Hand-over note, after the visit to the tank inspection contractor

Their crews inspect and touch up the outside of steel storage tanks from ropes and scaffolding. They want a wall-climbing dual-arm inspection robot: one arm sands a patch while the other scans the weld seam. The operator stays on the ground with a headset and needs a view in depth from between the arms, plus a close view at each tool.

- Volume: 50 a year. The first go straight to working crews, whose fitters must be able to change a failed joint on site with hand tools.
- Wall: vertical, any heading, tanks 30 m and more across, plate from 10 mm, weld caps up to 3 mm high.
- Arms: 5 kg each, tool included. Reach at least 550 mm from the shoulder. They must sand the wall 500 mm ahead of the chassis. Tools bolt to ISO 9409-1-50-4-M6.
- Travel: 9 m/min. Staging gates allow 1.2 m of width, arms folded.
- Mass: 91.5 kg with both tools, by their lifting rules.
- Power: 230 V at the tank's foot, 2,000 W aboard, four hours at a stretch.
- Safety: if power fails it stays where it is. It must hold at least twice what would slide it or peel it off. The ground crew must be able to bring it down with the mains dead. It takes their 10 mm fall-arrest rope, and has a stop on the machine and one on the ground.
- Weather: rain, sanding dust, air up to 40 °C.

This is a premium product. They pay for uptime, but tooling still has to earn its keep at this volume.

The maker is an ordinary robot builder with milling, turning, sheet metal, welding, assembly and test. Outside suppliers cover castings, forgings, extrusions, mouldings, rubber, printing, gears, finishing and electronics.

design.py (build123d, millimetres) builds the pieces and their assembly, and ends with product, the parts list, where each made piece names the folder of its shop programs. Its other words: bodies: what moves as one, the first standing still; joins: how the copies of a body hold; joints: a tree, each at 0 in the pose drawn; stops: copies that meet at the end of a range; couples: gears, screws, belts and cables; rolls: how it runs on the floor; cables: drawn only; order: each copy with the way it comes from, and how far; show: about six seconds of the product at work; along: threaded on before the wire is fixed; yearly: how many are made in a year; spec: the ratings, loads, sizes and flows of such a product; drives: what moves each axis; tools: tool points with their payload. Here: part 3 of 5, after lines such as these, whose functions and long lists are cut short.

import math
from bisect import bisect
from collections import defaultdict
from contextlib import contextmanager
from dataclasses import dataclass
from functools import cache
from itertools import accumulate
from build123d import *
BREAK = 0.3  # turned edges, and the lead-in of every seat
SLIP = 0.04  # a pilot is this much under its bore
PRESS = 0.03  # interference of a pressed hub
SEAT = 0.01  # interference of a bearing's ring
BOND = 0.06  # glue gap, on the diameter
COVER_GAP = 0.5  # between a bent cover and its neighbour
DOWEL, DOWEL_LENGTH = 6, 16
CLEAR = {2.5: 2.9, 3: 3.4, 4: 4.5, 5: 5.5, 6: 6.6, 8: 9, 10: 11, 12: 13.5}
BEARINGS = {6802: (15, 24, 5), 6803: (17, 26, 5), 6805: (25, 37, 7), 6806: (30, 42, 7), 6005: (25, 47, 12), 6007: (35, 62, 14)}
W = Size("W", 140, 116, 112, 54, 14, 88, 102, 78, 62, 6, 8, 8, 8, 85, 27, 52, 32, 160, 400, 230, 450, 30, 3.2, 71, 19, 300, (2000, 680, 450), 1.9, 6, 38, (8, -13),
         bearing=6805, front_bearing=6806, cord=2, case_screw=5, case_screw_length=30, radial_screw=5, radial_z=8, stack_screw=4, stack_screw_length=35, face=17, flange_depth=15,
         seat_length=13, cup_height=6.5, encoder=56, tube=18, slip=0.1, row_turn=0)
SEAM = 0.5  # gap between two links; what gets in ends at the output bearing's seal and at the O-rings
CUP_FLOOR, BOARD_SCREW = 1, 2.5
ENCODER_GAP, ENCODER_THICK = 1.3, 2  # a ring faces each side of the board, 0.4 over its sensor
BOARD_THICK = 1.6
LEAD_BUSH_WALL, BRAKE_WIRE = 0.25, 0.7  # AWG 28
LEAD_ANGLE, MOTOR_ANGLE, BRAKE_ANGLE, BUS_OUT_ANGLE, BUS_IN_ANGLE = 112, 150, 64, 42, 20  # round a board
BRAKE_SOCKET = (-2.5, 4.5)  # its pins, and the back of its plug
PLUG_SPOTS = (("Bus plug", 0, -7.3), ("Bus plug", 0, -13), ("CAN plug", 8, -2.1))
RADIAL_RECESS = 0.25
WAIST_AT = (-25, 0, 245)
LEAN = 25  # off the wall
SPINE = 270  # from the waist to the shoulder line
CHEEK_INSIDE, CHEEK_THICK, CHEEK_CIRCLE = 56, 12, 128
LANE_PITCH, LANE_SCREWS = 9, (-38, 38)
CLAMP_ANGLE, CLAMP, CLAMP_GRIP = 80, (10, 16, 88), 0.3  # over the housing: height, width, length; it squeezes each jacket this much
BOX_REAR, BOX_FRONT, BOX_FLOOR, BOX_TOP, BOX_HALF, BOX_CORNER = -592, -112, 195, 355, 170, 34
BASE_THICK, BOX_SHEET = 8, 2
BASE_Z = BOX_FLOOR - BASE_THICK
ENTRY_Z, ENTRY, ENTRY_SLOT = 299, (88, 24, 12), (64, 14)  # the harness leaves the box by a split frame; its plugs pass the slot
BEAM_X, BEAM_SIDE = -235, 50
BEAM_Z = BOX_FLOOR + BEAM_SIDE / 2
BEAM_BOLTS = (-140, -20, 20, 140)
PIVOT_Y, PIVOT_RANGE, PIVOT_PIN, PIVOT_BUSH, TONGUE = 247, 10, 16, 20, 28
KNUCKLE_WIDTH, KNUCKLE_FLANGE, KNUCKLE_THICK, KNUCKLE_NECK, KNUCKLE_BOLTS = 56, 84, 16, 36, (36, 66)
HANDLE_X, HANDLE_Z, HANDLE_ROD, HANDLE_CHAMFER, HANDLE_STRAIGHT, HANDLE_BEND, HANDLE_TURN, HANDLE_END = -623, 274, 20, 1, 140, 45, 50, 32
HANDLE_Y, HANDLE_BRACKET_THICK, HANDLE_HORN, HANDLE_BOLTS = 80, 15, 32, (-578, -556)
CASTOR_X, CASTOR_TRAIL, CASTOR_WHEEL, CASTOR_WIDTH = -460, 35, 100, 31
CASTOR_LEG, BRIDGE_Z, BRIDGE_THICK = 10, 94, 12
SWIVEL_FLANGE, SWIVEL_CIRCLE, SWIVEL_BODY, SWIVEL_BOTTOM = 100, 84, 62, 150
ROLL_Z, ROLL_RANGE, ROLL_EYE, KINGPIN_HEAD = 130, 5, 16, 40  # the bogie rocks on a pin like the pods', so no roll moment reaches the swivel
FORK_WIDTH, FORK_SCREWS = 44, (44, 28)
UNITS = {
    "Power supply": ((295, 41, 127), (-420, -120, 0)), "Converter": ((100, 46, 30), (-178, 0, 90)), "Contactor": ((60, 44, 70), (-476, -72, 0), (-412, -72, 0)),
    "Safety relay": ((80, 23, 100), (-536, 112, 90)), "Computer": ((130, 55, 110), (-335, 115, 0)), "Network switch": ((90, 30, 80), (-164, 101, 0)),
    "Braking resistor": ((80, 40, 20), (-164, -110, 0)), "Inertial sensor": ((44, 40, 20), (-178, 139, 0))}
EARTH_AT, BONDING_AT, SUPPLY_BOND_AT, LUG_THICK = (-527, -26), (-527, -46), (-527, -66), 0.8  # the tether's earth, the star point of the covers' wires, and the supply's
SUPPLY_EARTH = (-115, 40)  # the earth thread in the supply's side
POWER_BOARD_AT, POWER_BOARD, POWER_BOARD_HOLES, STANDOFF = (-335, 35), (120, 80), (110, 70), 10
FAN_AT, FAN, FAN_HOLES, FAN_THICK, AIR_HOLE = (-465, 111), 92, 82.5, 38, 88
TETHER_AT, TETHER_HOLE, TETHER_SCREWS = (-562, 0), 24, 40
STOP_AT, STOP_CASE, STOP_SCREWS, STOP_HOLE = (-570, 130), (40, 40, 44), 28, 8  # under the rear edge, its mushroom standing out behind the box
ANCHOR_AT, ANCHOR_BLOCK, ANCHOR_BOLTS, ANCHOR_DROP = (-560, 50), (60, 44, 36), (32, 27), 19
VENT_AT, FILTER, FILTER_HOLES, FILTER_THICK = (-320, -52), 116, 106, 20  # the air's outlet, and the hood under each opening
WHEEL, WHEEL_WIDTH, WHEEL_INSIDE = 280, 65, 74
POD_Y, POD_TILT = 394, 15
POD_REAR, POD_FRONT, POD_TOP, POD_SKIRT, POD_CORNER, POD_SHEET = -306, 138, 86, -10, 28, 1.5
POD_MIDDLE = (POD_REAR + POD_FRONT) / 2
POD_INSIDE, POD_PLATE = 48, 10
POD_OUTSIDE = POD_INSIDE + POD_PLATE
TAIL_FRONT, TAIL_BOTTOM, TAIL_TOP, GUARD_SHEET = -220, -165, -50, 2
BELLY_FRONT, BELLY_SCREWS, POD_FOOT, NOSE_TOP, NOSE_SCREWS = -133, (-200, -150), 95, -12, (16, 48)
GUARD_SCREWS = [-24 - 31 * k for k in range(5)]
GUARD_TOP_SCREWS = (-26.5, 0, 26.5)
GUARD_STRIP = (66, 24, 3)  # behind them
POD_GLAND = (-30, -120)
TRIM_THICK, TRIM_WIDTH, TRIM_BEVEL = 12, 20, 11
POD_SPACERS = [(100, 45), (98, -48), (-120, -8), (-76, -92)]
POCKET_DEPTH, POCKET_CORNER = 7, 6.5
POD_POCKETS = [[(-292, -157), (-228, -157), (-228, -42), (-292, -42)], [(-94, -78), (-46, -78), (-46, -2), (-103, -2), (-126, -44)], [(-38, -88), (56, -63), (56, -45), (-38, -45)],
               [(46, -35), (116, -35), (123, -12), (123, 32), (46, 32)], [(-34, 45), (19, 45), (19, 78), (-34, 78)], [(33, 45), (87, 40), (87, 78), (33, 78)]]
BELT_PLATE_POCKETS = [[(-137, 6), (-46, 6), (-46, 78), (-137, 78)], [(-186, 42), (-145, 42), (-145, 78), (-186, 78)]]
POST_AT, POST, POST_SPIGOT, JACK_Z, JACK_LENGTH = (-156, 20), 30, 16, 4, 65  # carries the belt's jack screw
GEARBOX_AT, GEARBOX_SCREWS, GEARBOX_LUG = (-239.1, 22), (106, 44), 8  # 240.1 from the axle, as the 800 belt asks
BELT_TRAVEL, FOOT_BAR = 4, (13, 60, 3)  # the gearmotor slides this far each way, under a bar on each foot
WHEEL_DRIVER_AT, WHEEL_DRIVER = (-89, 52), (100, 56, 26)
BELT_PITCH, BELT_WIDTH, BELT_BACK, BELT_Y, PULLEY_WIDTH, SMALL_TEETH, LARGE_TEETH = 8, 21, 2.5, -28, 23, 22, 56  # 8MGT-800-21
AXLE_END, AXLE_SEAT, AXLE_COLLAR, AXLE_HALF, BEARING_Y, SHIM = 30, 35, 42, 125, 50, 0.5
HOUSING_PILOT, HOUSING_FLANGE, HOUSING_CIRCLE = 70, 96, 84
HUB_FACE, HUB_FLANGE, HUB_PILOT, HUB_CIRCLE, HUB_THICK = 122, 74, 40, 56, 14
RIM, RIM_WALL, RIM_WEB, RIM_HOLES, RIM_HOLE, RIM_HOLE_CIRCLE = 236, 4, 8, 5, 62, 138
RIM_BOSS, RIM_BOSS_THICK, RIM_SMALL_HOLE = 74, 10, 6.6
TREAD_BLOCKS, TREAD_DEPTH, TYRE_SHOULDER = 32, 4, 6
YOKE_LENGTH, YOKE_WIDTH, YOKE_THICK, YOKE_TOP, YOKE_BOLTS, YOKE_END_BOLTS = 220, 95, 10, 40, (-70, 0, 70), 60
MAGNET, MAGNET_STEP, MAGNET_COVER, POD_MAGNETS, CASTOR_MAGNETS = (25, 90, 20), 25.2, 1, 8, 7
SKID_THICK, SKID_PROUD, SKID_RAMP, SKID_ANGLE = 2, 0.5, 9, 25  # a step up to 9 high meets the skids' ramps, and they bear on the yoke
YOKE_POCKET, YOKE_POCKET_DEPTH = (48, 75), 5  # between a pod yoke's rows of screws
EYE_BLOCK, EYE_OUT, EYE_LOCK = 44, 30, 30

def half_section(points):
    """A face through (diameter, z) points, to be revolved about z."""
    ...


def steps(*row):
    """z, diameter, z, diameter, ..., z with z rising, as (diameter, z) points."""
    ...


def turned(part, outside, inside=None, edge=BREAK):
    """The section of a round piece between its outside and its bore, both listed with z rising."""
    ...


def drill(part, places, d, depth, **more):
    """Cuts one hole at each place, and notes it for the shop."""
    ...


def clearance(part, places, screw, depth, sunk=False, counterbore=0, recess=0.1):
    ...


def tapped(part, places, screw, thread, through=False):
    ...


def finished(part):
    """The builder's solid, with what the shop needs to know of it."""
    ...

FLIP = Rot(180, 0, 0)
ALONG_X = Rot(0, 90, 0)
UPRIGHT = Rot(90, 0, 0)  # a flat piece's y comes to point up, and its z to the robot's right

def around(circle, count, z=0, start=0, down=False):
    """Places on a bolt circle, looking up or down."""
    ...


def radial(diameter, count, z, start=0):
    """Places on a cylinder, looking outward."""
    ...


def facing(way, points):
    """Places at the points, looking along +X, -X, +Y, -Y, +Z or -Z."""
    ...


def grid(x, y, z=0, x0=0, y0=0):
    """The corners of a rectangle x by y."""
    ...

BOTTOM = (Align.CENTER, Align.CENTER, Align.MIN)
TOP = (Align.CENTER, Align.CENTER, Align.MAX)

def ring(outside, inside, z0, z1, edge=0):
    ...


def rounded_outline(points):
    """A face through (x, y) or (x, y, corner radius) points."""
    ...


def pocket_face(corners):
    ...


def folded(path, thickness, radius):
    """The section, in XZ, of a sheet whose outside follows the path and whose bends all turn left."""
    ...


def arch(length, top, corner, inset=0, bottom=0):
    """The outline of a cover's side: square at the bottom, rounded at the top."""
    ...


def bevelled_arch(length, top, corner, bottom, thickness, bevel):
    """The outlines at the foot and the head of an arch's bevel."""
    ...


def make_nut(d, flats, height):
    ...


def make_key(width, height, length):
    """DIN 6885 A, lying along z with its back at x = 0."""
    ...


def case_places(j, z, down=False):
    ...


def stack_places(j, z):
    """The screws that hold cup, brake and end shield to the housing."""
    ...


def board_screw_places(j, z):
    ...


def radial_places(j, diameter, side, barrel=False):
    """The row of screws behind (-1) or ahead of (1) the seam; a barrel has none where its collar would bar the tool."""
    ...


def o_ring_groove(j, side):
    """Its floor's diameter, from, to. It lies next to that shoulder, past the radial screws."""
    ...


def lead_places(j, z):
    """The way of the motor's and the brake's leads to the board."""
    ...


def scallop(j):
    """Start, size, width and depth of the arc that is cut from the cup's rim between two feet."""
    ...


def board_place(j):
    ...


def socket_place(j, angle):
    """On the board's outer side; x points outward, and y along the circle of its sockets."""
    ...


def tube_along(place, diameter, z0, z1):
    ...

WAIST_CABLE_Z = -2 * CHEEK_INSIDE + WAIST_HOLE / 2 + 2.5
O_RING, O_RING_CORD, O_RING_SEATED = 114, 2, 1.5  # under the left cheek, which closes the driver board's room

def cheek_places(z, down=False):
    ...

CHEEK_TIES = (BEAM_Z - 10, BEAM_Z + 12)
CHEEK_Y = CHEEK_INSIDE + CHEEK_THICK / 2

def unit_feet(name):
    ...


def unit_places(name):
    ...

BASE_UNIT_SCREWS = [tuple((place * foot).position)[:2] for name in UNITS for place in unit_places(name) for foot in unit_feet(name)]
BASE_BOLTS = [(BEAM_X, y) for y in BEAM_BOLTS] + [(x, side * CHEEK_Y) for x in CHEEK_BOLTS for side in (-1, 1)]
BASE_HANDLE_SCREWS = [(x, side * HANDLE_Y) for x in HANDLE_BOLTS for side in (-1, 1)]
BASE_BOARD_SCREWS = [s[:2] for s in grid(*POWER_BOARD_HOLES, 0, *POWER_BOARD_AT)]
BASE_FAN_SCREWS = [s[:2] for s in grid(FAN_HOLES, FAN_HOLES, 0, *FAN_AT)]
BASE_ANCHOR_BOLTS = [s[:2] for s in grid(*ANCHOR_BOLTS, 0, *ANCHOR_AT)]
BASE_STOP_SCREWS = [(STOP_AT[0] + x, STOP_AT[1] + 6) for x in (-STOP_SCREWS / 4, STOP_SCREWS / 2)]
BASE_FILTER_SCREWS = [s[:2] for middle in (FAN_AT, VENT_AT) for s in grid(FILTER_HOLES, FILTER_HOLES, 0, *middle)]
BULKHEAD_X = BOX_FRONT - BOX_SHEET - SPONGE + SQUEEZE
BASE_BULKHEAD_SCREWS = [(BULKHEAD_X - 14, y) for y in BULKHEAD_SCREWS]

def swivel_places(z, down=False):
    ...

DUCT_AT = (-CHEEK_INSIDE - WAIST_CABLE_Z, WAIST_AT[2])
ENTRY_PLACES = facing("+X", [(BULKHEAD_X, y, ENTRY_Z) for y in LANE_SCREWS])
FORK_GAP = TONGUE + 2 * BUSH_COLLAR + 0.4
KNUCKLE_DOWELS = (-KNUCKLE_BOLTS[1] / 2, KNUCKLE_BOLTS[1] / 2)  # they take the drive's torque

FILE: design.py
@cache
def make_handle_bracket():
    """Reaches from under the base plate, round the box's rear wall, to a saddle for the handle."""
    t, wall = HANDLE_BRACKET_THICK, BOX_REAR - 3
    with BuildPart() as p:
        with BuildSketch():
            add(rounded_outline([(HANDLE_BOLTS[1] + 10, BASE_Z - 22, 8), (HANDLE_BOLTS[1] + 10, BASE_Z), (wall, BASE_Z, 2), (wall, HANDLE_Z + HANDLE_HORN, 8), (HANDLE_X + 1, HANDLE_Z + HANDLE_HORN, 3),
                                 (HANDLE_X + 1, HANDLE_Z - 17, 3), (wall - 18, HANDLE_Z - 34, 10), (wall - 18, BASE_Z - 22, 16)]))
            with Locations((HANDLE_X, HANDLE_Z)):
                Circle(HANDLE_ROD / 2 + 0.02, mode=Mode.SUBTRACT)
        extrude(amount=t)
        tapped(p, facing("+Y", [(x, BASE_Z, t / 2) for x in HANDLE_BOLTS]), 6, 14)
        tapped(p, facing("-X", [(HANDLE_X + HANDLE_ROD / 2 - 1, HANDLE_Z, t / 2)]), 6, 13)
    return finished(p)


# ---------------------------------------------------------------- bought units in the box
SUPPLY_EARTH_PLACE = facing("+Y", [(SUPPLY_EARTH[0], UNITS["Power supply"][0][1] / 2, SUPPLY_EARTH[1])])[0]


@cache
def make_unit(name):
    """A case with two tapped feet, and a terminal strip along its top."""
    length, width, height = UNITS[name][0]
    with BuildPart() as p:
        with BuildSketch():
            RectangleRounded(length, width, 2)
        extrude(amount=height - 5)
        Box(length - 12, 10, height, align=BOTTOM)
        tapped(p, unit_feet(name), 4, 9)
        if name == "Power supply":
            tapped(p, [SUPPLY_EARTH_PLACE], 5, 9)
    return p.part


@cache
def make_power_board():
    with BuildPart() as p:
        with BuildSketch():
            RectangleRounded(*POWER_BOARD, 3)
            with Locations(*grid(*POWER_BOARD_HOLES)):
                Circle(1.6, mode=Mode.SUBTRACT)
        extrude(amount=BOARD_THICK)
    return p.part


@cache
def make_standoff():
    with BuildPart() as p:
        add(make_nut(3, 5.5, STANDOFF))
        Cylinder(2, 2, align=BOTTOM)
        Cylinder(1.5, 6, align=TOP)
    return p.part


@cache
def make_fan():
    with BuildPart() as p:
        with BuildSketch():
            RectangleRounded(FAN, FAN, 4)
            Circle(AIR_HOLE / 2, mode=Mode.SUBTRACT)
            Circle(20)
            with PolarLocations(32, 7):
                Rectangle(27, 2.5, rotation=12)
        extrude(amount=FAN_THICK)
        clearance(p, facing("+Z", grid(FAN_HOLES, FAN_HOLES, FAN_THICK)), 4, FAN_THICK)
    return p.part


@cache
def make_tether_plug():
    """A right-angle connector under the base plate, whose underside is z = 0."""
    with BuildPart() as p:
        with BuildSketch():
            SlotOverall(TETHER_SCREWS + 12, 30, rotation=90)
        extrude(amount=-4)
        Cylinder(TETHER_HOLE / 2 - 0.3, BASE_THICK + 6, align=BOTTOM)
        Cylinder(14, 36, align=TOP)
        with Locations(*facing("-X", [(0, 0, -21)])):
            Cylinder(12, 42, align=BOTTOM)
        clearance(p, facing("-Z", [(0, side * TETHER_SCREWS / 2, -4) for side in (-1, 1)]), 4, 4)
    return p.part


@cache
def make_stop_button():
    """A sealed case under the base plate, whose underside is z = 0; the mushroom looks to the rear."""
    length, width, height = STOP_CASE
    with BuildPart() as p:
        with BuildSketch():
            RectangleRounded(length, width, 3)
        extrude(amount=-height)
        mushroom = half_section([(0, 0), (30, 0), (30, 8), (20, 8), (20, 16), (40, 16), (40, 24), (30, 29), (0, 30)])
        add(facing("-X", [(-length / 2, 0, -height / 2 - 2)])[0] * Solid.revolve(mushroom, 360, Axis.Z))
        tapped(p, STOP_THREADS, 4, 10)
    return p.part


STOP_THREADS = facing("+Z", [(x - STOP_AT[0], y - STOP_AT[1], 0) for x, y in BASE_STOP_SCREWS])

@cache
def make_filter_hood():
    """Louvres over a filter mat, on a gasketed flange."""
    with BuildPart() as p:
        with BuildSketch():
            RectangleRounded(FILTER, FILTER, 4)
        extrude(amount=3)
        with BuildSketch():
            RectangleRounded(FILTER - 8, FILTER - 18, 4)
        extrude(amount=FILTER_THICK)
        Box(FILTER - 14, FILTER - 24, FILTER_THICK - 3, align=BOTTOM, mode=Mode.SUBTRACT)  # the mat's room
        with GridLocations(7, 0, (FILTER - 14) // 7, 1):
            Box(4, FILTER - 26, FILTER_THICK, align=BOTTOM, mode=Mode.SUBTRACT)
        clearance(p, facing("+Z", grid(FILTER_HOLES, FILTER_HOLES, 3)), 3, 3)
    return p.part


# ---------------------------------------------------------------- castor
CASTOR_LEG_Y = YOKE_LENGTH / 2 + MAGNET_COVER
LEG_SCREWS = (-22, 22)
BRIDGE_TOP, TONGUE_TOP = BRIDGE_Z + BRIDGE_THICK, SWIVEL_BOTTOM - 2
FORK_ROOT = ROLL_Z - ROLL_EYE * math.cos(math.radians(ROLL_RANGE)) - (KINGPIN_HEAD / 2 - BREAK) * math.sin(math.radians(ROLL_RANGE))


@cache
def make_swivel_housing():
    _, bore, width = BEARINGS[6005]
    with BuildPart() as p:
        revolve(turned(p, steps(SWIVEL_BOTTOM, SWIVEL_BODY, BASE_Z - 8, SWIVEL_FLANGE, BASE_Z), steps(SWIVEL_BOTTOM, bore - SEAT, SWIVEL_BOTTOM + width, bore - 5, BASE_Z - width, bore - SEAT, BASE_Z)), Axis.Z)
        clearance(p, swivel_places(BASE_Z), 6, 8)
    return finished(p)


@cache
def make_kingpin_spacer():
    # Between the two inner rings, so that the end screw clamps them and not the balls
    bore, _, width = BEARINGS[6005]
    return ring(bore + 6, bore + 0.2, SWIVEL_BOTTOM + width, BASE_Z - width, BREAK)


@cache
def make_kingpin():
    """Its head is flatted to a tongue, whose lower edge stops the bogie's roll."""
    foot, bore = ROLL_Z - ROLL_EYE, BEARINGS[6005][0]
    with BuildPart() as p:
        revolve(turned(p, steps(foot, KINGPIN_HEAD, TONGUE_TOP - 1, bore + 6, SWIVEL_BOTTOM, bore + SEAT, BASE_Z - 0.5)), Axis.Z)
        with Locations((-TONGUE, 0, foot), (TONGUE, 0, foot)):
            Box(TONGUE, KINGPIN_HEAD, TONGUE_TOP - foot, align=BOTTOM, mode=Mode.SUBTRACT)
        drill(p, facing("+X", [(TONGUE / 2, 0, ROLL_Z)]), PIVOT_BUSH, TONGUE, through=True, ream=True)
        tapped(p, [Pos(0, 0, BASE_Z - 0.5)], 8, 17)
    return finished(p)


@cache
def make_castor_fork():
    # Stands on the bridge, astride the kingpin's tongue
    with BuildPart() as p:
        with BuildSketch(Plane.XY.offset(BRIDGE_TOP)):
            RectangleRounded(KNUCKLE_WIDTH, FORK_WIDTH, 3)
        extrude(amount=ROLL_Z + ROLL_EYE - BRIDGE_TOP)
        with Locations((0, 0, FORK_ROOT)):
            Box(FORK_GAP, FORK_WIDTH, 3 * ROLL_EYE, align=BOTTOM, mode=Mode.SUBTRACT)
        drill(p, facing("+X", [(KNUCKLE_WIDTH / 2, 0, ROLL_Z)]), PIVOT_PIN, KNUCKLE_WIDTH, through=True, ream=True)
        tapped(p, facing("-Z", grid(*FORK_SCREWS, BRIDGE_TOP)), 6, 15)
    return finished(p)


@cache
def make_castor_bridge():
    y, t = CASTOR_LEG_Y + CASTOR_LEG + 2, BRIDGE_THICK
    with BuildPart() as p:
        with BuildSketch():
            add(rounded_outline([(-CASTOR_TRAIL - 35, -y, 4), (-CASTOR_TRAIL + 35, -y, 4), (38, -36, 20), (38, 36, 20), (-CASTOR_TRAIL + 35, y, 4), (-CASTOR_TRAIL - 35, y, 4)]))
            with Locations((-CASTOR_TRAIL + 2, -72), (-CASTOR_TRAIL + 2, 72)):
                RectangleRounded(46, 56, 12, mode=Mode.SUBTRACT)
        extrude(amount=t)
        clearance(p, facing("+Z", grid(*FORK_SCREWS, t) + [(x - CASTOR_TRAIL, side * (CASTOR_LEG_Y + CASTOR_LEG / 2), t) for x in LEG_SCREWS for side in (-1, 1)]), 6, t)
    return finished(p)


@cache
def make_castor_leg():
    t = CASTOR_LEG
    with BuildPart() as p:
        extrude(rounded_outline([(-43, 22, 8), (43, 22, 8), (33, BRIDGE_Z), (-33, BRIDGE_Z)]), amount=t)
        tapped(p, [Pos(0, CASTOR_WHEEL / 2, t)], 10, t, through=True)
        clearance(p, facing("+Z", [(side * YOKE_END_BOLTS / 2, YOKE_TOP - YOKE_THICK / 2, t) for side in (-1, 1)]), 6, t, sunk=True)
        tapped(p, facing("+Y", [(x, BRIDGE_Z, t / 2) for x in LEG_SCREWS]), 6, 15)
    return finished(p)


@cache
def make_castor_sleeve():
    with BuildPart() as p:
        revolve(turned(p, steps(0, 22, 2.8, 18, CASTOR_WIDTH - 3.8, 22, CASTOR_WIDTH - 1), steps(0, 10.2, CASTOR_WIDTH - 1)), Axis.Z)
    return p.part


@cache
def make_castor_wheel():
    r, w = CASTOR_WHEEL / 2, CASTOR_WIDTH
    with BuildPart() as p:
        revolve(Plane.XZ * rounded_outline([(9.05, 3), (r, 3, 9), (r, w + 3, 13), (16, w + 3), (16, w - 4), (9.05, w - 4)]), Axis.Z)
    return p.part


# ---------------------------------------------------------------- magnets
YOKE_Y = POD_INSIDE + POD_PLATE / 2


def yoke_end_places(out):
    return [place for way, side in (("-X", -1), ("+X", 1)) for place in facing(way, [(side * (YOKE_LENGTH / 2 + out), y * YOKE_END_BOLTS / 2, YOKE_THICK / 2) for y in (-1, 1)])]


def yoke_pockets():
    x, y = (size / 2 for size in YOKE_POCKET)
    return [[((a + b) / 2 + u, v) for u, v in ((-x, -y), (x, -y), (x, y), (-x, y))] for a, b in zip(YOKE_BOLTS, YOKE_BOLTS[1:])]


@cache
def make_magnet_yoke(pod):
    """A pod's yoke hangs by its ears, the castor's by its ends."""
    with BuildPart() as p:
        with BuildSketch():
            RectangleRounded(YOKE_LENGTH, YOKE_WIDTH, 1)
            if pod:
                with Locations(*[(x, 0) for x in YOKE_BOLTS]):
                    SlotCenterToCenter(2 * YOKE_Y, 20, rotation=90)
        extrude(amount=YOKE_THICK)
        if pod:
            extrude([Pos(0, 0, YOKE_THICK) * pocket_face(pocket) for pocket in yoke_pockets()], amount=-YOKE_POCKET_DEPTH, mode=Mode.SUBTRACT)
            clearance(p, facing("+Z", [(x, side * YOKE_Y, YOKE_THICK) for x in YOKE_BOLTS for side in (-1, 1)]), 6, YOKE_THICK)
        tapped(p, yoke_end_places(0), 6, 12)
    return finished(p)


@cache
def make_magnet():
    with BuildPart() as p:
        Box(*MAGNET, align=TOP)
        chamfer(p.edges(), 0.8)
    return p.part


MAGNET_COVER_TOP, MAGNET_COVER_FLOOR = YOKE_THICK + 3, -MAGNET[2] - MAGNET_COVER - 0.3
MAGNET_COVER_HALF, MAGNET_COVER_BEND = YOKE_WIDTH / 2 - SKID_THICK, 2


def magnet_cover_path(top=MAGNET_COVER_TOP, floor=MAGNET_COVER_FLOOR):
    """Down one end and a ramp, flat under the blocks, and up a ramp and the other end."""
    end = YOKE_LENGTH / 2 + MAGNET_COVER
    half = [(end - SKID_RAMP, floor), (end, floor + SKID_RAMP * math.tan(math.radians(SKID_ANGLE))), (end, top)]
    return [(-x, z) for x, z in half[::-1]] + half


@cache
def make_magnet_cover():
    with BuildPart() as p:
        extrude(folded(magnet_cover_path(), MAGNET_COVER, MAGNET_COVER_BEND), amount=MAGNET_COVER_HALF, both=True)
        clearance(p, yoke_end_places(MAGNET_COVER), 6, MAGNET_COVER)
    return finished(p)


def pan_side(proud):
    first, *corners, last = magnet_cover_path(0, MAGNET_COVER_FLOOR - proud)
    return rounded_outline([first, *((*corner, MAGNET_COVER_BEND + MAGNET_COVER) for corner in corners), last])


@cache
def make_magnet_skid():
    """Welded along each edge of the cover, which it closes to a pan."""
    with BuildPart() as p:
        extrude(pan_side(SKID_PROUD), amount=SKID_THICK)
    return p.part


def magnet_places(count):
    return [Pos((k - (count - 1) / 2) * MAGNET_STEP, 0, 0) for k in range(count)]


@cache
def make_potting(count):
    # Epoxy fills the pan; the films that it leaves between the blocks aren't drawn
    with BuildPart() as p:
        extrude(Plane.XZ * pan_side(0), amount=MAGNET_COVER_HALF, both=True)
        add(make_magnet_cover(), mode=Mode.SUBTRACT)
        Box((count - 1) * MAGNET_STEP + MAGNET[0], *MAGNET[1:], align=TOP, mode=Mode.SUBTRACT)
    return p.part


# ---------------------------------------------------------------- drive pod
TILT = Rot(0, POD_TILT, 0)
PIVOT_IN_POD = (BEAM_X, BEAM_Z - WHEEL / 2)
TRIM_SHAPE = (POD_FRONT - POD_REAR + 2 * POD_SHEET, POD_TOP + POD_SHEET, POD_CORNER + POD_SHEET)
TRIM_LAND = (TRIM_WIDTH + TRIM_BEVEL) / 2
TRIM_SCREWS = [(side * (TRIM_SHAPE[0] / 2 - TRIM_LAND), 20) for side in (-1, 1)] + [(side * 110, TRIM_SHAPE[1] - TRIM_LAND) for side in (-1, 1)]
WHEEL_DRIVER_SCREWS = [(WHEEL_DRIVER_AT[0] + side * (WHEEL_DRIVER[0] / 2 - 5), WHEEL_DRIVER_AT[1]) for side in (-1, 1)]
GEARBOX_SPOTS = [s[:2] for s in grid(*GEARBOX_SCREWS, 0, *GEARBOX_AT)]


def level(x, z):
    """(a, h) of the point that lies x ahead of the axle and z above it."""
    return tuple(Vector(x, z).rotate(Axis.Z, POD_TILT))[:2]


def housing_places(z):
    return around(HOUSING_CIRCLE, 4, z, 45)


POD_HEEL, POD_TOE = (Vector(level(side * POD_FOOT, YOKE_TOP - WHEEL / 2)) for side in (-1, 1))
NOSE_RUN = Vector(POD_FRONT, NOSE_TOP) - POD_TOE
NOSE_PLACE = Pos(POD_TOE) * Rot(0, 0, math.degrees(math.atan2(NOSE_RUN.Y, NOSE_RUN.X))) * UPRIGHT  # x up the plates' front slope, y across the pod


def knuckle_bolts():
    return [level(x, z) for x, z, _ in grid(*KNUCKLE_BOLTS, 0, *PIVOT_IN_POD)]


def knuckle_dowels():
    return [level(PIVOT_IN_POD[0], PIVOT_IN_POD[1] + z) for z in KNUCKLE_DOWELS]


def pod_pockets(motor_side):
    return POD_POCKETS + BELT_PLATE_POCKETS * (not motor_side)


@cache
def make_pod_plate(motor_side):
    """One plate carries the gearmotor and its driver. The other closes the belt in."""
    t, foot = POD_PLATE, YOKE_TOP - WHEEL / 2
    with BuildPart() as p:
        extrude(rounded_outline([(POD_REAR, TAIL_BOTTOM, 4), (TAIL_FRONT, TAIL_BOTTOM, 4), (TAIL_FRONT, TAIL_TOP, 3), (BELLY_FRONT, TAIL_TOP, 3), (POD_HEEL.X, POD_HEEL.Y, 5), (POD_TOE.X, POD_TOE.Y, 5),
                                 (POD_FRONT, NOSE_TOP, 10), (POD_FRONT, POD_TOP, POD_CORNER + 0.5), (POD_REAR, POD_TOP, POD_CORNER + 0.5)]), amount=t)
        extrude([Pos(0, 0, (t - POCKET_DEPTH) * motor_side) * pocket_face(pocket) for pocket in pod_pockets(motor_side)], amount=POCKET_DEPTH, mode=Mode.SUBTRACT)
        if motor_side:
            tapped(p, facing("+Z", [(*s, t) for s in GEARBOX_SPOTS]), 6, t, through=True)
            tapped(p, facing("+Z", [(*s, t) for s in WHEEL_DRIVER_SCREWS]), 4, t, through=True)
        drill(p, [Pos(*POST_AT, t)], POST_SPIGOT, t, through=True, ream=True)
        drill(p, [Pos(0, 0, t)], HOUSING_PILOT, t, through=True, ream=True)
        drill(p, facing("+Z", [(*s, t) for s in knuckle_dowels()]), DOWEL, t, through=True, ream=True)
        clearance(p, facing("+Z", [(*s, t) for s in POD_SPACERS]), 6, t)
        tapped(p, housing_places(t), 5, t, through=True)
        tapped(p, facing("+Z", [(*s, t) for s in knuckle_bolts()]), 12, t, through=True)  # for steel inserts
        tapped(p, facing("+Z", [(POD_MIDDLE + a, h, t) for a, h in TRIM_SCREWS]), 3, t, through=True)
        tapped(p, facing("-X", [(POD_REAR, h, t / 2) for h in (POD_SKIRT + 18, *GUARD_SCREWS)]) + facing("+X", [(POD_FRONT, POD_SKIRT + 18, t / 2)]), 4, 8)
        tapped(p, facing("-Y", [(a, TAIL_TOP, t / 2) for a in BELLY_SCREWS]) + [NOSE_PLACE * Pos(x, t / 2, 0) for x in NOSE_SCREWS], 4, 8)
        tapped(p, [Rot(0, 0, POD_TILT) * s for s in facing("-Y", [(x, foot, t / 2) for x in YOKE_BOLTS])], 6, 17)
    return finished(p)


@cache
def make_tension_post():
    # Stands in both plates, between the belt's strands; its screw sets the belt's tension and takes its pull
    with BuildPart() as p:
        revolve(turned(p, steps(0.5 - POD_OUTSIDE, POST_SPIGOT + PRESS, -POD_INSIDE, POST, POD_INSIDE, POST_SPIGOT - SLIP, POD_OUTSIDE - 0.5), edge=0.5), Axis.Z)
        tapped(p, radial(POST, 1, JACK_Z), 8, POST, through=True)
    return finished(p)


POD_HALF = POD_OUTSIDE - COVER_GAP
POD_COVER_PATH = [(POD_FRONT + POD_SHEET, POD_SKIRT), (POD_FRONT + POD_SHEET, POD_TOP + POD_SHEET), (POD_REAR - POD_SHEET, POD_TOP + POD_SHEET), (POD_REAR - POD_SHEET, POD_SKIRT)]
POD_COVER_PLACES = [place for way, a in (("-X", POD_REAR - POD_SHEET), ("+X", POD_FRONT + POD_SHEET)) for place in facing(way, [(a, side * YOKE_Y, POD_SKIRT + 18) for side in (-1, 1)])]


@cache
def make_pod_cover():
    with BuildPart() as p:
        extrude(folded(POD_COVER_PATH, POD_SHEET, POD_CORNER), amount=POD_HALF, both=True)
        clearance(p, POD_COVER_PLACES, 4, POD_SHEET)
    return finished(p)


GUARD_FRONT, GUARD_BOTTOM, GUARD_LIP = TAIL_FRONT + GUARD_SHEET + COVER_GAP, TAIL_BOTTOM - GUARD_SHEET - COVER_GAP, TAIL_BOTTOM + 60
GUARD_PATH = [(POD_REAR - GUARD_SHEET, POD_SKIRT - 1), (POD_REAR - GUARD_SHEET, GUARD_BOTTOM), (GUARD_FRONT, GUARD_BOTTOM), (GUARD_FRONT, GUARD_LIP)]
GUARD_PLACES = facing("-X", [(POD_REAR - GUARD_SHEET, side * YOKE_Y, h) for side in (-1, 1) for h in GUARD_SCREWS])
GUARD_TOP_PLACES = facing("-X", [(POD_REAR - GUARD_SHEET, y, GUARD_SCREWS[0]) for y in GUARD_TOP_SCREWS])
POD_GLAND_PLACE = facing("-X", [(POD_REAR - GUARD_SHEET, *POD_GLAND)])[0]


@cache
def make_motor_guard():
    with BuildPart() as p:
        extrude(folded(GUARD_PATH, GUARD_SHEET, GUARD_SHEET), amount=POD_OUTSIDE + 1, both=True)
        clearance(p, GUARD_PLACES + GUARD_TOP_PLACES, 4, GUARD_SHEET)
        drill(p, [POD_GLAND_PLACE], 16.4, GUARD_SHEET, through=True)
    return finished(p)


@cache
def make_guard_strip():
    # Takes the guard's top row of screws, and laps behind the cover's edge
    length, width, t = GUARD_STRIP
    with BuildPart() as p:
        with BuildSketch():
            with Locations((0, width / 2 - 6)):
                RectangleRounded(length, width, 2)
        extrude(amount=t)
        tapped(p, facing("+Z", [(y, 0, t) for y in GUARD_TOP_SCREWS]), 4, t, through=True)
    return finished(p)


BELLY_END = POD_HEEL + (Vector(BELLY_FRONT, TAIL_TOP) - POD_HEEL).normalized() * 4
BELLY_PATH = [(BELLY_END.X - COVER_GAP, BELLY_END.Y), (BELLY_FRONT - COVER_GAP, TAIL_TOP), (TAIL_FRONT + COVER_GAP, TAIL_TOP), (TAIL_FRONT + COVER_GAP, GUARD_LIP + 1)]
BELLY_PLACES = facing("-Z", [(a, side * YOKE_Y, TAIL_TOP - POD_SHEET) for a in BELLY_SCREWS for side in (-1, 1)])
NOSE_PLACES = facing("+Z", [(x, side * YOKE_Y, POD_SHEET) for x in NOSE_SCREWS for side in (-1, 1)])


@cache
def make_belt_guard():
    # Closes the pod from below, between the motor guard and the magnets
    with BuildPart() as p:
        extrude(folded(BELLY_PATH, POD_SHEET, 2), amount=POD_HALF, both=True)
        clearance(p, BELLY_PLACES, 4, POD_SHEET)
    return finished(p)


@cache
def make_pod_nose():
    # Closes the pod between the magnets and the cover
    with BuildPart() as p:
        with BuildSketch():
            with Locations((NOSE_RUN.length / 2 + 1, 0)):
                RectangleRounded(round(NOSE_RUN.length) - 4, 2 * POD_HALF, 2)
        extrude(amount=POD_SHEET)
        clearance(p, NOSE_PLACES, 4, POD_SHEET)
    return finished(p)


@cache
def make_pod_trim():
    """A bevelled bumper along the pod's upper edges."""
    with BuildPart() as p:
        extrude(rounded_outline(arch(*TRIM_SHAPE, 0, POD_SKIRT)), amount=TRIM_THICK - TRIM_BEVEL)
        loft(bevelled_arch(*TRIM_SHAPE, POD_SKIRT, TRIM_THICK, TRIM_BEVEL), ruled=True)
        extrude(rounded_outline(arch(*TRIM_SHAPE, TRIM_WIDTH, POD_SKIRT - 1)), amount=TRIM_THICK, mode=Mode.SUBTRACT)
        clearance(p, facing("+Z", [(a, h, TRIM_THICK) for a, h in TRIM_SCREWS]), 3, TRIM_THICK, sunk=True)
    return finished(p)


@cache
def make_eye_block():
    with BuildPart() as p:
        with BuildSketch():
            RectangleRounded(KNUCKLE_WIDTH, KNUCKLE_FLANGE, 6)
        extrude(amount=EYE_BLOCK)
        clearance(p, facing("+Z", grid(*KNUCKLE_BOLTS, EYE_BLOCK)), 8, EYE_BLOCK, counterbore=8)
        tapped(p, facing("+Y", [(0, KNUCKLE_FLANGE / 2, EYE_OUT)]), 12, 24)
        tapped(p, [Pos(0, EYE_LOCK, EYE_BLOCK)], 4, EYE_BLOCK - EYE_OUT - 4)
    return finished(p)


@cache
def make_lifting_eye():
    with BuildPart() as p:
        revolve(half_section([(0, -20), (10, -20), (12, -19), (12, 0), (26, 0), (26, 7), (13, 12), (13, 46), (0, 46)]), Axis.Z)
        with Locations((0, 0, 65)):
            Torus(20, 4.5, rotation=(90, 0, 0))
    return p.part


# The drive's pieces lie along z, which is the pod's -y.
GEARBOX, GEARBOX_FACE = 84, 14
GEARBOX_SHAFT = 25  # with two keys 8 x 7 x 25
PULLEY_Z, PULLEY_HUB, PULLEY_HUB_END = -BELT_Y - PULLEY_WIDTH / 2, 54, -38
PULLEY_KEY, WHEEL_KEY = (10, 8, 80), (8, 7, 45)  # DIN 6885 A
KEY_PROUD, KEYWAY_DEPTH = 3, 3.3
AXLE_KEYS = [((PULLEY_HUB_END + BEARING_Y) / 2, AXLE_SEAT, PULLEY_KEY), *((side * 96, AXLE_END, WHEEL_KEY) for side in (-1, 1))]  # place, seat, key


def key_place(z, seat, key):
    return Pos(seat / 2 + KEY_PROUD - key[1], 0, z)


@cache
def make_gearmotor_case():
    """Right-angle gearbox with slotted feet, on which the jack screw slides it; the motor hangs in the guard."""
    with BuildPart() as p:
        with BuildSketch(Plane.XY.offset(-POD_INSIDE)):
            RectangleRounded(GEARBOX_SCREWS[0] + 19, GEARBOX_SCREWS[1] + 20, 3)
            with Locations(*grid(*GEARBOX_SCREWS)):
                SlotOverall(6 + 2 * BELT_TRAVEL, CLEAR[6], mode=Mode.SUBTRACT)
        extrude(amount=GEARBOX_LUG)
        with BuildSketch(Plane.XY.offset(-POD_INSIDE)):
            RectangleRounded(GEARBOX, GEARBOX, 12)
        extrude(amount=POD_INSIDE + GEARBOX_FACE)
        with BuildSketch(Plane.XZ.offset(38)) as motor:
            with Locations((-16, -17)):
                Rectangle(60, 60)
            chamfer(motor.vertices(), 6)
        extrude(amount=138)
        with Locations((0, 0, GEARBOX_FACE)):
            Cylinder(15.1, 40, align=TOP, mode=Mode.SUBTRACT)
    return p.part


@cache
def make_foot_bar():
    # Spreads two screws' pressure over a slotted foot, and is narrow enough to let the gearbox slide
    width, length, t = FOOT_BAR
    with BuildPart() as p:
        with BuildSketch():
            RectangleRounded(width, length, 2)
        extrude(amount=t)
        clearance(p, facing("+Z", [(0, side * GEARBOX_SCREWS[1] / 2, t) for side in (-1, 1)]), 6, t)
    return finished(p)


@cache
def make_gearmotor_shaft():
    end = PULLEY_Z + PULLEY_WIDTH + 1
    with BuildPart() as p:
        revolve(turned(p, steps(GEARBOX_FACE - 39.8, 30, PULLEY_Z - 1.5, GEARBOX_SHAFT - SLIP / 2, end)), Axis.Z)
        with Locations((0, 0, end - 0.3)):
            Box(GEARBOX_SHAFT + 2 * KEY_PROUD, 8 - SLIP, 25, align=TOP)
        tapped(p, [Pos(0, 0, end)], 6, 14)
    return p.part


def pulley_diameter(teeth):
    return round(teeth * BELT_PITCH / math.pi - 1.6, 2)


GROOVE_DEPTH, GROOVE_ROOT, GROOVE_FLANK, TOOTH_TIP = 3.5, 2.1, 16, 0.8  # the 8MGT belt's groove: a round root, flared flanks and rounded tips


def groove_side(teeth):
    """One side of the groove on +x: the root's centre, the flank's two ends, and where the tip's round meets the rim."""
    r, flank = pulley_diameter(teeth) / 2, Vector(1, 0).rotate(Axis.Z, GROOVE_FLANK)
    root, across = Vector(r - GROOVE_DEPTH + GROOVE_ROOT, 0), flank.rotate(Axis.Z, 90)
    aside = root.dot(across) + GROOVE_ROOT + TOOTH_TIP
    tip = across * aside + flank * math.sqrt((r - TOOTH_TIP) ** 2 - aside ** 2)
    return root, root + across * GROOVE_ROOT, tip - across * TOOTH_TIP, tip.normalized() * r


def grooves(teeth):
    root, *side = groove_side(teeth)
    with BuildSketch() as groove:
        with BuildLine():
            RadiusArc(root - Vector(GROOVE_ROOT, 0), side[0], GROOVE_ROOT)
            Line(side[0], side[1])
            RadiusArc(side[1], side[2], -TOOTH_TIP)
            Polyline(side[2], side[2] + Vector(2, 0), (side[2].X + 2, 0))
            mirror(about=Plane.XZ)
        make_face()
    return [Pos(0, 0, PULLEY_Z) * Rot(0, 0, 360 * k / teeth) * groove.sketch.face() for k in range(teeth)]


def keyway(bore, width, z0, z1):
    return Pos(0, -width / 2, z0) * Solid.make_box(bore / 2 + KEYWAY_DEPTH, width, z1 - z0)


@cache
def make_small_pulley():
    z0, z1 = PULLEY_Z, PULLEY_Z + PULLEY_WIDTH
    with BuildPart() as p:
        add(tube_along(Location(), pulley_diameter(SMALL_TEETH), z0, z1))
        extrude(grooves(SMALL_TEETH), amount=PULLEY_WIDTH, dir=(0, 0, 1), mode=Mode.SUBTRACT)
        add([tube_along(Location(), 61, z0 - 1.5, z0), tube_along(Location(), 61, z1, z1 + 1.5)])
        add([tube_along(Location(), GEARBOX_SHAFT, 0, 60), *(Rot(0, 0, turn) * keyway(GEARBOX_SHAFT, 8, 0, 60) for turn in (0, 180))], mode=Mode.SUBTRACT)
    return p.part


PULLEY_HOLES = (6, 34, 90)  # count, diameter, circle


@cache
def make_large_pulley():
    with BuildPart() as p:
        revolve(turned(p, steps(PULLEY_HUB_END, PULLEY_HUB, PULLEY_Z, pulley_diameter(LARGE_TEETH), PULLEY_Z + PULLEY_WIDTH, PULLEY_HUB, BEARING_Y - 4, AXLE_COLLAR + 6, BEARING_Y - SHIM),
                       steps(PULLEY_HUB_END, AXLE_SEAT + SEAT - PRESS, BEARING_Y - SHIM)), Axis.Z)
        extrude(grooves(LARGE_TEETH), amount=PULLEY_WIDTH, dir=(0, 0, 1), mode=Mode.SUBTRACT)
        drill(p, around(PULLEY_HOLES[2], PULLEY_HOLES[0], PULLEY_Z + PULLEY_WIDTH, 30), PULLEY_HOLES[1], PULLEY_WIDTH, through=True)
        add(keyway(AXLE_SEAT, PULLEY_KEY[0], -BEARING_Y, BEARING_Y), mode=Mode.SUBTRACT)
    return finished(p)


@cache
def make_belt():
    def loop(out):
        big, small = pulley_diameter(LARGE_TEETH) / 2 + out, pulley_diameter(SMALL_TEETH) / 2 + out
        to, way = Vector(*GEARBOX_AT), Vector(*GEARBOX_AT).normalized()
        turn = math.degrees(math.acos((big - small) / to.length))
        a, b = way.rotate(Axis.Z, turn), way.rotate(Axis.Z, -turn)
        return Face(Wire([Edge.make_three_point_arc(a * big, way * -big, b * big), Edge.make_line(b * big, to + b * small),
                          Edge.make_three_point_arc(to + b * small, to + way * small, to + a * small), Edge.make_line(to + a * small, a * big)]))
    with BuildPart() as p:
        extrude(Pos(0, 0, -BELT_Y) * (loop(BELT_BACK) - loop(0.02)), amount=BELT_WIDTH / 2, both=True)
    return p.part


@cache
def make_wheel_driver():
    with BuildPart() as p:
        Box(WHEEL_DRIVER[0], WHEEL_DRIVER[1], 4, align=BOTTOM)
        Box(WHEEL_DRIVER[0] - 20, WHEEL_DRIVER[1], WHEEL_DRIVER[2], align=BOTTOM)
        clearance(p, facing("+Z", [(a - WHEEL_DRIVER_AT[0], 0, 4) for a, _ in WHEEL_DRIVER_SCREWS]), 4, 4)
    return p.part


BEARING_END = BEARING_Y + BEARINGS[6007][2]


@cache
def make_axle():
    seat, end = AXLE_SEAT + SEAT, AXLE_END - SLIP / 2
    with BuildPart() as p:
        revolve(turned(p, steps(-AXLE_HALF, end, 0.5 - BEARING_END, seat, -BEARING_Y, AXLE_COLLAR, PULLEY_HUB_END, seat, BEARING_END - 0.5, end, AXLE_HALF), edge=0.5), Axis.Z)
        for z, d, key in AXLE_KEYS:
            add(key_place(z, d, key) * make_key(*key), mode=Mode.SUBTRACT)
        tapped(p, [Pos(0, 0, AXLE_HALF), Pos(0, 0, -AXLE_HALF) * FLIP], 8, 19)
    return finished(p)


@cache
def make_bearing_housing():
    bore = BEARINGS[6007][1]
    with BuildPart() as p:
        revolve(turned(p, steps(POD_INSIDE, HOUSING_PILOT - SLIP, POD_OUTSIDE, HOUSING_FLANGE, POD_OUTSIDE + 8), steps(POD_INSIDE, bore - SEAT, BEARING_END, bore - 6, POD_OUTSIDE + 8)), Axis.Z)
        clearance(p, housing_places(POD_OUTSIDE + 8), 5, 8)
    return finished(p)


def hub_places(z, start=30):
    return around(HUB_CIRCLE, 6, z, start)


@cache
def make_wheel_hub():
    with BuildPart() as p:
        revolve(turned(p, steps(BEARING_END, AXLE_COLLAR + 1, HUB_FACE - HUB_THICK, HUB_FLANGE, HUB_FACE, HUB_PILOT - SLIP, AXLE_HALF + 1), steps(BEARING_END, AXLE_END, AXLE_HALF + 1)), Axis.Z)
        tapped(p, hub_places(HUB_FACE), 8, HUB_THICK, through=True)
        add(keyway(AXLE_END, WHEEL_KEY[0], 0, 2 * AXLE_HALF), mode=Mode.SUBTRACT)
    return finished(p)


def rim_window():
    """The small three-cornered opening between two round ones, on +x."""
    return rounded_outline([(76, 0, 4.5), (105, -27, 4.5), (105, 27, 4.5)])


@cache
def make_rim():
    z0, z1 = WHEEL_INSIDE, WHEEL_INSIDE + WHEEL_WIDTH
    with BuildPart() as p:
        revolve(turned(p, steps(z0, RIM - BOND, z1), steps(z0, RIM - 2 * RIM_WALL, HUB_FACE, HUB_PILOT, HUB_FACE + RIM_BOSS_THICK, RIM - 3 * RIM_WALL, z1), edge=0.5), Axis.Z)
        with BuildSketch(Plane.XY.offset(HUB_FACE + RIM_WEB)):
            Circle((RIM - 3 * RIM_WALL) / 2)
            Circle(RIM_BOSS / 2, mode=Mode.SUBTRACT)
        extrude(amount=RIM_BOSS_THICK - RIM_WEB, mode=Mode.SUBTRACT)
        drill(p, around(RIM_HOLE_CIRCLE, RIM_HOLES, HUB_FACE + RIM_WEB, 180 / RIM_HOLES), RIM_HOLE, RIM_WEB, through=True)
        with BuildSketch(Plane.XY.offset(HUB_FACE)):
            with PolarLocations(0, RIM_HOLES):
                add(rim_window())
        extrude(amount=RIM_WEB, mode=Mode.SUBTRACT)
        clearance(p, hub_places(HUB_FACE + RIM_BOSS_THICK), 8, RIM_BOSS_THICK)
        drill(p, hub_places(HUB_FACE + RIM_BOSS_THICK, 0), RIM_SMALL_HOLE, RIM_BOSS_THICK, through=True)
    return finished(p)


@cache
def make_tyre():
    """Solid rubber; the tread's notches taper inward from each shoulder, staggered."""
    r, half = WHEEL / 2, WHEEL_WIDTH / 2
    with BuildPart() as p:
        revolve(Plane.XZ * rounded_outline([(RIM / 2, -half), (r - TYRE_SHOULDER / 2, -half), (r, TYRE_SHOULDER - half), (r, half - TYRE_SHOULDER), (r - TYRE_SHOULDER / 2, half), (RIM / 2, half)]), Axis.Z)
        notch = Solid.extrude(Face(Wire.make_polygon([(r - TREAD_DEPTH, y, z) for y, z in ((-4.5, half + 1), (4.5, half + 1), (4, 14), (1.5, 2), (-1.5, 2), (-4, 14))])), (2 * TREAD_DEPTH, 0, 0))
        add([Rot(0, 0, 180 * k / TREAD_BLOCKS) * Rot(180 * (k % 2), 0, 0) * notch for k in range(2 * TREAD_BLOCKS)], mode=Mode.SUBTRACT)
    return p.part


# ---------------------------------------------------------------- where each copy stands, what it moves with, and when it goes in
PLACES, BODIES, FASTENERS = defaultdict(list), defaultdict(list, frame=[]), {}
JOINS, JOINTS, COUPLES, DRIVES, STOPS, CABLES, TOOLS = [], [], [], [], [], [], []
ORDER = [[]]  # the steps of the robot, then those of the groups that are being built aside
SCREW_NAMES = {"ISO4762": "Cap screw", "ISO7380": "Button screw", "ISO10642": "Countersunk screw"}
CAP, BUTTON, SUNK = SCREW_NAMES


def point(frame, *at):
    return [round(v, 3) for v in (frame * Pos(*at)).position] if at else [round(v, 3) for v in frame.position]


def way(frame, *along):
    """A direction of the frame; its z, if none is named."""
    return [round(v, 6) for v in ((frame * Pos(*(along or (0, 0, 1)))).position - frame.position).normalized()]


def copy(name, place, body):
    PLACES[name].append(place)
    BODIES[body].append(f"{name}-{len(PLACES[name])}")
    return BODIES[body][-1]


def step(copies, source=None, travel=60, **more):
    ORDER[-1].append({"put": copies, **({"from": source, "travel": travel} if source else {}), **more})


def put(name, place, body, source=None, travel=60, **more):
    step([one := copy(name, place, body)], source, travel, **more)
    return one


def screws(standard, d, length, places, body, recess=0.1, travel=10):
    """Screws that are driven the same way go in at one step; all go in with threadlocker."""
    name, rows = f"{SCREW_NAMES[standard]} M{d}x{length}", defaultdict(list)
    FASTENERS[name] = f"{standard} M{d}x{length}"
    for place in places:
        rows[tuple(round(v, 4) for v in way(place))].append((copy(name, place * Pos(0, 0, -recess * (standard == SUNK)), body), place))
    for row in rows.values():
        step([one for one, _ in row], way(row[0][1]), length + travel)
    return [one for row in rows.values() for one, _ in row]


def at(frame, places):
    return [frame * place for place in places]


@contextmanager
def group(name, source, travel):
    ORDER.append([])
    yield
    built = ORDER.pop()
    ORDER[0].append({"group": name, "steps": built})
    step([f"@{name}"], source, travel)


def hinge(name, on, moves, frame, **more):
    JOINTS.append({"name": name, "type": "hinge", "on": on, "moves": moves, "at": point(frame), "axis": way(frame), **more})


def bearing(number, place, inner_body, outer_body, source, travel=40):
    rings = [copy(f"Bearing {number} inner ring", place, inner_body), copy(f"Bearing {number} outer ring", place, outer_body)]
    step(rings, source, travel)
    return rings


def join(kind, *pairs):
    JOINS.extend([*pair, kind] for pair in pairs)


def cable(d, *through, finish="black rubber"):
    """Each stop is (body, frame, point, direction)."""
    CABLES.append({"d": d, "finish": finish, "through": [[body, point(frame, *p), way(frame, *v)] for body, frame, p, v in through]})


def seat_o_ring(j, f, side, body):
    _, z0, z1 = o_ring_groove(j, side)
    put(f"Seat O-ring {j.name}", f * Pos(0, 0, (z0 + z1) / 2), body, in_place="opened")  # stretched into its groove, and greased with the whole seat


def bus_plugs(f, body):
    for name, x, y in PLUG_SPOTS:
        put(name, f * Pos(x, y, 0), body, way(f), 15)

def cartridge(name, j, f, g, fixed, moving, span, barrel=False):
    """One joint's drive, built aside and slid into its link. f is the frame of its case, and g that of its output."""
    rotor_body, front, back = f"{name} rotor", way(f), way(f, 0, 0, -1)

    def part(piece, body, source=None, travel=60):
        return put(f"{piece} {j.name}", f, body, source, travel)
    with group(f"{name} drive", front, 15 - j.z_board):
        housing = part("Motor housing", fixed)
        seal = part("Shaft seal", fixed, front, 20)
        front_bearing = bearing(j.front_bearing, f * Pos(0, 0, j.z_bearing), rotor_body, fixed, back)
        stator = part("Stator", fixed, back)  # bonded with its leads at the lead hole's angle
        with group(f"{name} rotor set", back, 90):
            shaft = part("Rotor shaft", rotor_body)
            rotor = part("Rotor", rotor_body, back)
            tube_bush = put(f"Tube bush {j.tube}", f * Pos(0, 0, j.z_board + ENCODER_GAP), rotor_body, back, 15)
        generator = part("Wave generator", rotor_body, front, 20)  # pressed onto the shaft and into the bearing, while the shaft's other end stands on the anvil
        rear_bearing = bearing(j.bearing, f * Pos(0, 0, j.z_brake), rotor_body, fixed, back)
        shield = part("End shield", fixed, back)
        step(brake := [copy(f"Brake {j.name}", f, fixed), copy(f"Brake disc {j.name}", f, rotor_body)], back, 30)
        part("Shield cup", fixed, back, 20)
        bush = put(f"Lead bush {j.name}", f * Pos(lead_places(j, 0)[0].position), fixed, back, 40)
        screws(CAP, j.stack_screw, j.stack_screw_length, at(f, stack_places(j, j.z_board + scallop(j)[3])), fixed)
        motor_encoder = part("Motor encoder ring", rotor_body, back, 20)
        step(reducer := [copy(f"Reducer case {j.name}", f, fixed), copy(f"Reducer output {j.name}", g, moving)], front, 30)  # both its faces are bedded in flange sealant
        part("Mounting ring", fixed, front, 30)
        screws(CAP, j.case_screw, j.case_screw_length, at(f, case_places(j, j.z_case_screw)), fixed)
        tube = part("Cable tube", moving, front, 25 - j.z_board)
        put(f"Driver board {j.name}", f * board_place(j), fixed, back, 15)
        screws(CAP, BOARD_SCREW, 6, at(f, board_screw_places(j, j.z_top)), fixed)
        output_encoder = part("Output encoder ring", moving, back, 15)  # bonded over a 0.4 feeler on its sensor
        seat_o_ring(j, f, -1, fixed)
    screws(SUNK, j.radial_screw, 20 if j is W else 8, at(f, radial_places(j, j.skin, -1, barrel)), fixed, RADIAL_RECESS)
    join("glue", (stator, housing), (rotor, shaft), (tube, reducer[1]), (motor_encoder, shaft), (output_encoder, tube))
    join("press", (seal, housing), (bush, shield), (front_bearing[0], generator), (rear_bearing[0], shaft), (front_bearing[1], housing), (rear_bearing[1], shield),
         (generator, shaft), (brake[1], shaft), (tube_bush, shaft))
    hinge(name, fixed, moving, f, range=span)
    hinge(rotor_body, fixed, rotor_body, f)
    COUPLES.append({"follows": rotor_body, "drive": name, "ratio": -j.ratio, "between": [generator, reducer[1]], "unit": True})
    DRIVES.append({"joint": name, "by": [stator, rotor], "rated": j.rated, "peak": j.peak, "speed": j.speed, "brake": True})
    phases = [(j.wire, j.z_tail, socket_place(j, MOTOR_ANGLE) * Pos(1.8 * j.wire * k, j.motor_socket[1], -2.2), j.motor_socket, colour) for k, colour in zip((1, 0, -1), ("red", "yellow", "blue"))]
    coil = [(BRAKE_WIRE, j.z_brake - j.brake_length / 2, socket_place(j, BRAKE_ANGLE) * Pos(0.75 * k, BRAKE_SOCKET[1], -2.2), BRAKE_SOCKET, colour) for k, colour in ((-1, "black"), (1, "white"))]
    for k, (d, start, plug, (pins, heel), colour) in enumerate(phases + coil):
        along, length = math.copysign(1, pins - heel), abs(pins - heel) - 2
        hole = lead_places(j, 0)[0].position + Vector((j.lead_hole - d) / 2 - LEAD_BUSH_WALL, 0).rotate(Axis.Z, LEAD_ANGLE + 30 + 72 * k)
        cable(d, (fixed, f, (hole.X, hole.Y, start), (0, 0, -1)), (fixed, f, (hole.X, hole.Y, j.z_top + 0.5), (0, 0, -1)), *[(fixed, f * plug, (0, along * y, 0), (0, along, 0)) for y in (0, length)],
              finish=f"{colour} rubber")


def band(name, j, f, side, link, body):
    join("press", (put(name, f * Pos(0, 0, side * (j.radial_z + SEAM / 2)), body, in_place="opened"), link))  # it holds by its own stretch


# ---- frame
HERE, UP, DOWN, AHEAD, BEHIND = Location(), [0, 0, 1], [0, 0, -1], [1, 0, 0], [-1, 0, 0]
WAIST = Pos(WAIST_AT) * Pos(0, -CHEEK_INSIDE, 0) * UPRIGHT
TORSO = Pos(WAIST_AT) * Rot(0, -LEAN, 0) * Pos(SPINE, 0, 0)
HIP = TORSO * Pos(-SPINE, 0, 0) * UPRIGHT  # z toward the robot's right
SIDES = {"right": -1, "left": 1}


def from_below(points):
    return facing("-Z", [(x, y, BASE_Z) for x, y in points])


def pivot_bushes(pivot, tongue, body):
    """pivot's z lies along the pin."""
    for seat in (pivot * FLIP * Pos(0, 0, TONGUE / 2), pivot * Pos(0, 0, TONGUE / 2)):
        join("press", (put("Pivot bush", seat, body, way(seat), 20), tongue))


def pivot_pin(pivot, body):
    pin = pivot * Pos(0, 0, KNUCKLE_WIDTH / 2)
    put("Pivot pin", pin, body, AHEAD, 60)
    put("Pin washer", pin * Pos(0, 0, -KNUCKLE_WIDTH) * FLIP, body, BEHIND, 10)
    screws(BUTTON, 8, 16, [pin * Pos(0, 0, -KNUCKLE_WIDTH - 2) * FLIP], body)


base = put("Base plate", Pos(0, 0, BASE_Z), "frame")
beam = put("Cross beam", Pos(BEAM_X, 0, BEAM_Z), "frame", UP)
for side in SIDES.values():
    pivot_bushes(Pos(BEAM_X, side * PIVOT_Y, BEAM_Z) * ALONG_X, beam, "frame")
screws(CAP, 8, 25, from_below(BASE_BOLTS[:len(BEAM_BOLTS)]), "frame")

with group("waist", UP, 150):
    waist_housing = put("Waist housing", WAIST, "frame")
    cartridge("waist", W, WAIST, WAIST * Rot(0, 0, LEAN), "frame", "torso", [-LEAN, 90 - LEAN])
    put("Right cheek", WAIST, "frame", way(WAIST))
    screws(SUNK, 6, 25, at(WAIST, cheek_places(CHEEK_THICK)), "frame")
    put("Waist O-ring", WAIST * Pos(0, 0, O_RING_SEATED / 2 - 2 * CHEEK_INSIDE), "frame", way(WAIST, 0, 0, -1), 10)
    OUTER_CHEEK = WAIST * Pos(0, 0, -2 * CHEEK_INSIDE - CHEEK_THICK) * FLIP
    with group("left cheek set", way(OUTER_CHEEK), 60):
        left_cheek = put("Left cheek", WAIST * Pos(0, 0, -2 * CHEEK_INSIDE) * FLIP, "frame")
        waist_bearing = bearing(6805, OUTER_CHEEK * Pos(0, 0, -BEARINGS[6805][2]), "torso", "frame", way(OUTER_CHEEK))  # 2RS: its lip seals close the cheek
        # The journal is pressed in while the inner ring stands on a sleeve anvil, which reaches it through the cheek's bore
        journal = put("Waist journal", HIP * FLIP * Pos(0, 0, CHEEK_INSIDE + CHEEK_THICK), "torso", way(OUTER_CHEEK), 30)
        join("press", (waist_bearing[0], journal), (waist_bearing[1], left_cheek))
    screws(SUNK, 6, 25, at(OUTER_CHEEK, cheek_places(0)), "frame")
screws(CAP, 8, 25, from_below(BASE_BOLTS[len(BEAM_BOLTS):]), "frame")
screws(CAP, 8, 65, facing("-X", [(BEAM_X - BEAM_SIDE / 2, side * CHEEK_Y, z) for side in (-1, 1) for z in CHEEK_TIES]), "frame")
with group("bulkhead", UP, 130):
    bulkhead = put("Bulkhead", HERE, "frame")
    join("glue", (put("Front seal", Plane.YZ.offset(BULKHEAD_X).location, "frame", AHEAD, 10), bulkhead))
screws(BUTTON, 4, 8, facing("+Z", [(x, y, BOX_FLOOR + BOX_SHEET) for x, y in BASE_BULKHEAD_SCREWS]), "frame")
grommet = WAIST * radial(W.skin, 1, WAIST_CABLE_Z, 180)[0]
duct = put("Waist grommet", grommet, "frame", BEHIND, 50)
join("glue", (duct, waist_housing))
join("press", (put("Duct seal", grommet, "frame", BEHIND, 15), duct))
put("Cable entry", Pos(0, 0, ENTRY_Z) * Plane.YZ.offset(BULKHEAD_X - BOX_SHEET).location, "frame", BEHIND, 20)
screws(BUTTON, 4, 10, ENTRY_PLACES, "frame")
SADDLE = WAIST * Pos(0, 0, -CHEEK_INSIDE) * Rot(0, 0, CLAMP_ANGLE)
put("Cable clamp", SADDLE, "frame", way(SADDLE, 1, 0, 0), 20)
screws(BUTTON, 4, 16, at(SADDLE, facing("+X", [(W.skin / 2 + CLAMP[0], 0, z) for z in LANE_SCREWS])), "frame")


# ---- the box's inside
def earth_lug(place, sheet=0):
    """A lug on the face at that place, screwed into the metal or bolted through a sheet. Gives its frame."""
    if sheet:
        screws(BUTTON, 5, 10, [place * Pos(0, 0, -sheet) * FLIP], "frame")
    put("Earth lug", place, "frame", way(place), 12)
    if sheet:
        put("Nut M5", place * Pos(0, 0, LUG_THICK), "frame", way(place), 12)
    else:
        screws(BUTTON, 5, 8, [place * Pos(0, 0, LUG_THICK)], "frame")
    return place


for side in SIDES.values():
    put("Handle bracket", Pos(0, side * HANDLE_Y + HANDLE_BRACKET_THICK / 2, 0) * UPRIGHT, "frame", BEHIND)
screws(CAP, 6, 20, facing("+Z", [(x, y, BOX_FLOOR) for x, y in BASE_HANDLE_SCREWS]), "frame")
put("Anchor block", Pos(*ANCHOR_AT, BASE_Z), "frame", DOWN, 20)
screws(CAP, 8, 25, facing("+Z", [(x, y, BOX_FLOOR) for x, y in BASE_ANCHOR_BOLTS]), "frame")
ANCHOR = facing("-X", [(ANCHOR_AT[0] - ANCHOR_BLOCK[0] / 2, ANCHOR_AT[1], BASE_Z - ANCHOR_DROP)])[0] * Rot(0, 0, 90)
put("Anchor eye", ANCHOR, "frame", BEHIND, 30)
put("Stop button", Pos(*STOP_AT, BASE_Z), "frame", DOWN, 20)
screws(BUTTON, 4, 16, facing("+Z", [(x, y, BOX_FLOOR) for x, y in BASE_STOP_SCREWS]), "frame")
earth_lug(Pos(*EARTH_AT, BOX_FLOOR) * Rot(0, 0, 180))
STAR_POINT = earth_lug(Pos(*BONDING_AT, BOX_FLOOR) * Rot(0, 0, 180))
SUPPLY_BOND = earth_lug(Pos(*SUPPLY_BOND_AT, BOX_FLOOR) * Rot(0, 0, 180))
for name in UNITS:
    step([copy(name, place, "frame") for place in unit_places(name)], UP, 140)
    if name == "Power supply":
        SUPPLY_LUG = earth_lug(unit_places(name)[0] * SUPPLY_EARTH_PLACE * Rot(0, 0, 180))
screws(BUTTON, 4, 16, from_below(BASE_UNIT_SCREWS), "frame")
step([copy("Standoff", Pos(x, y, BOX_FLOOR), "frame") for x, y in BASE_BOARD_SCREWS], UP, 20)
put("Power board", Pos(*POWER_BOARD_AT, BOX_FLOOR + STANDOFF), "frame", UP, 140)
screws(BUTTON, 3, 8, facing("+Z", [(x, y, BOX_FLOOR + STANDOFF + BOARD_THICK) for x, y in BASE_BOARD_SCREWS]), "frame")
WAIST_PLUGS = Pos(BEAM_X + 62, DUCT_AT[0] + 4, DUCT_AT[1] + 3)
bus_plugs(WAIST_PLUGS, "frame")
put("Fan", Pos(*FAN_AT, BOX_FLOOR), "frame", UP, 140)
screws(CAP, 4, 45, facing("+Z", [(x, y, BOX_FLOOR + FAN_THICK) for x, y in BASE_FAN_SCREWS]), "frame")
step([copy("Filter hood", Pos(*middle, BASE_Z) * FLIP, "frame") for middle in (FAN_AT, VENT_AT)], DOWN, 20)
screws(BUTTON, 3, 8, facing("-Z", [(x, y, BASE_Z - 3) for x, y in BASE_FILTER_SCREWS]), "frame")
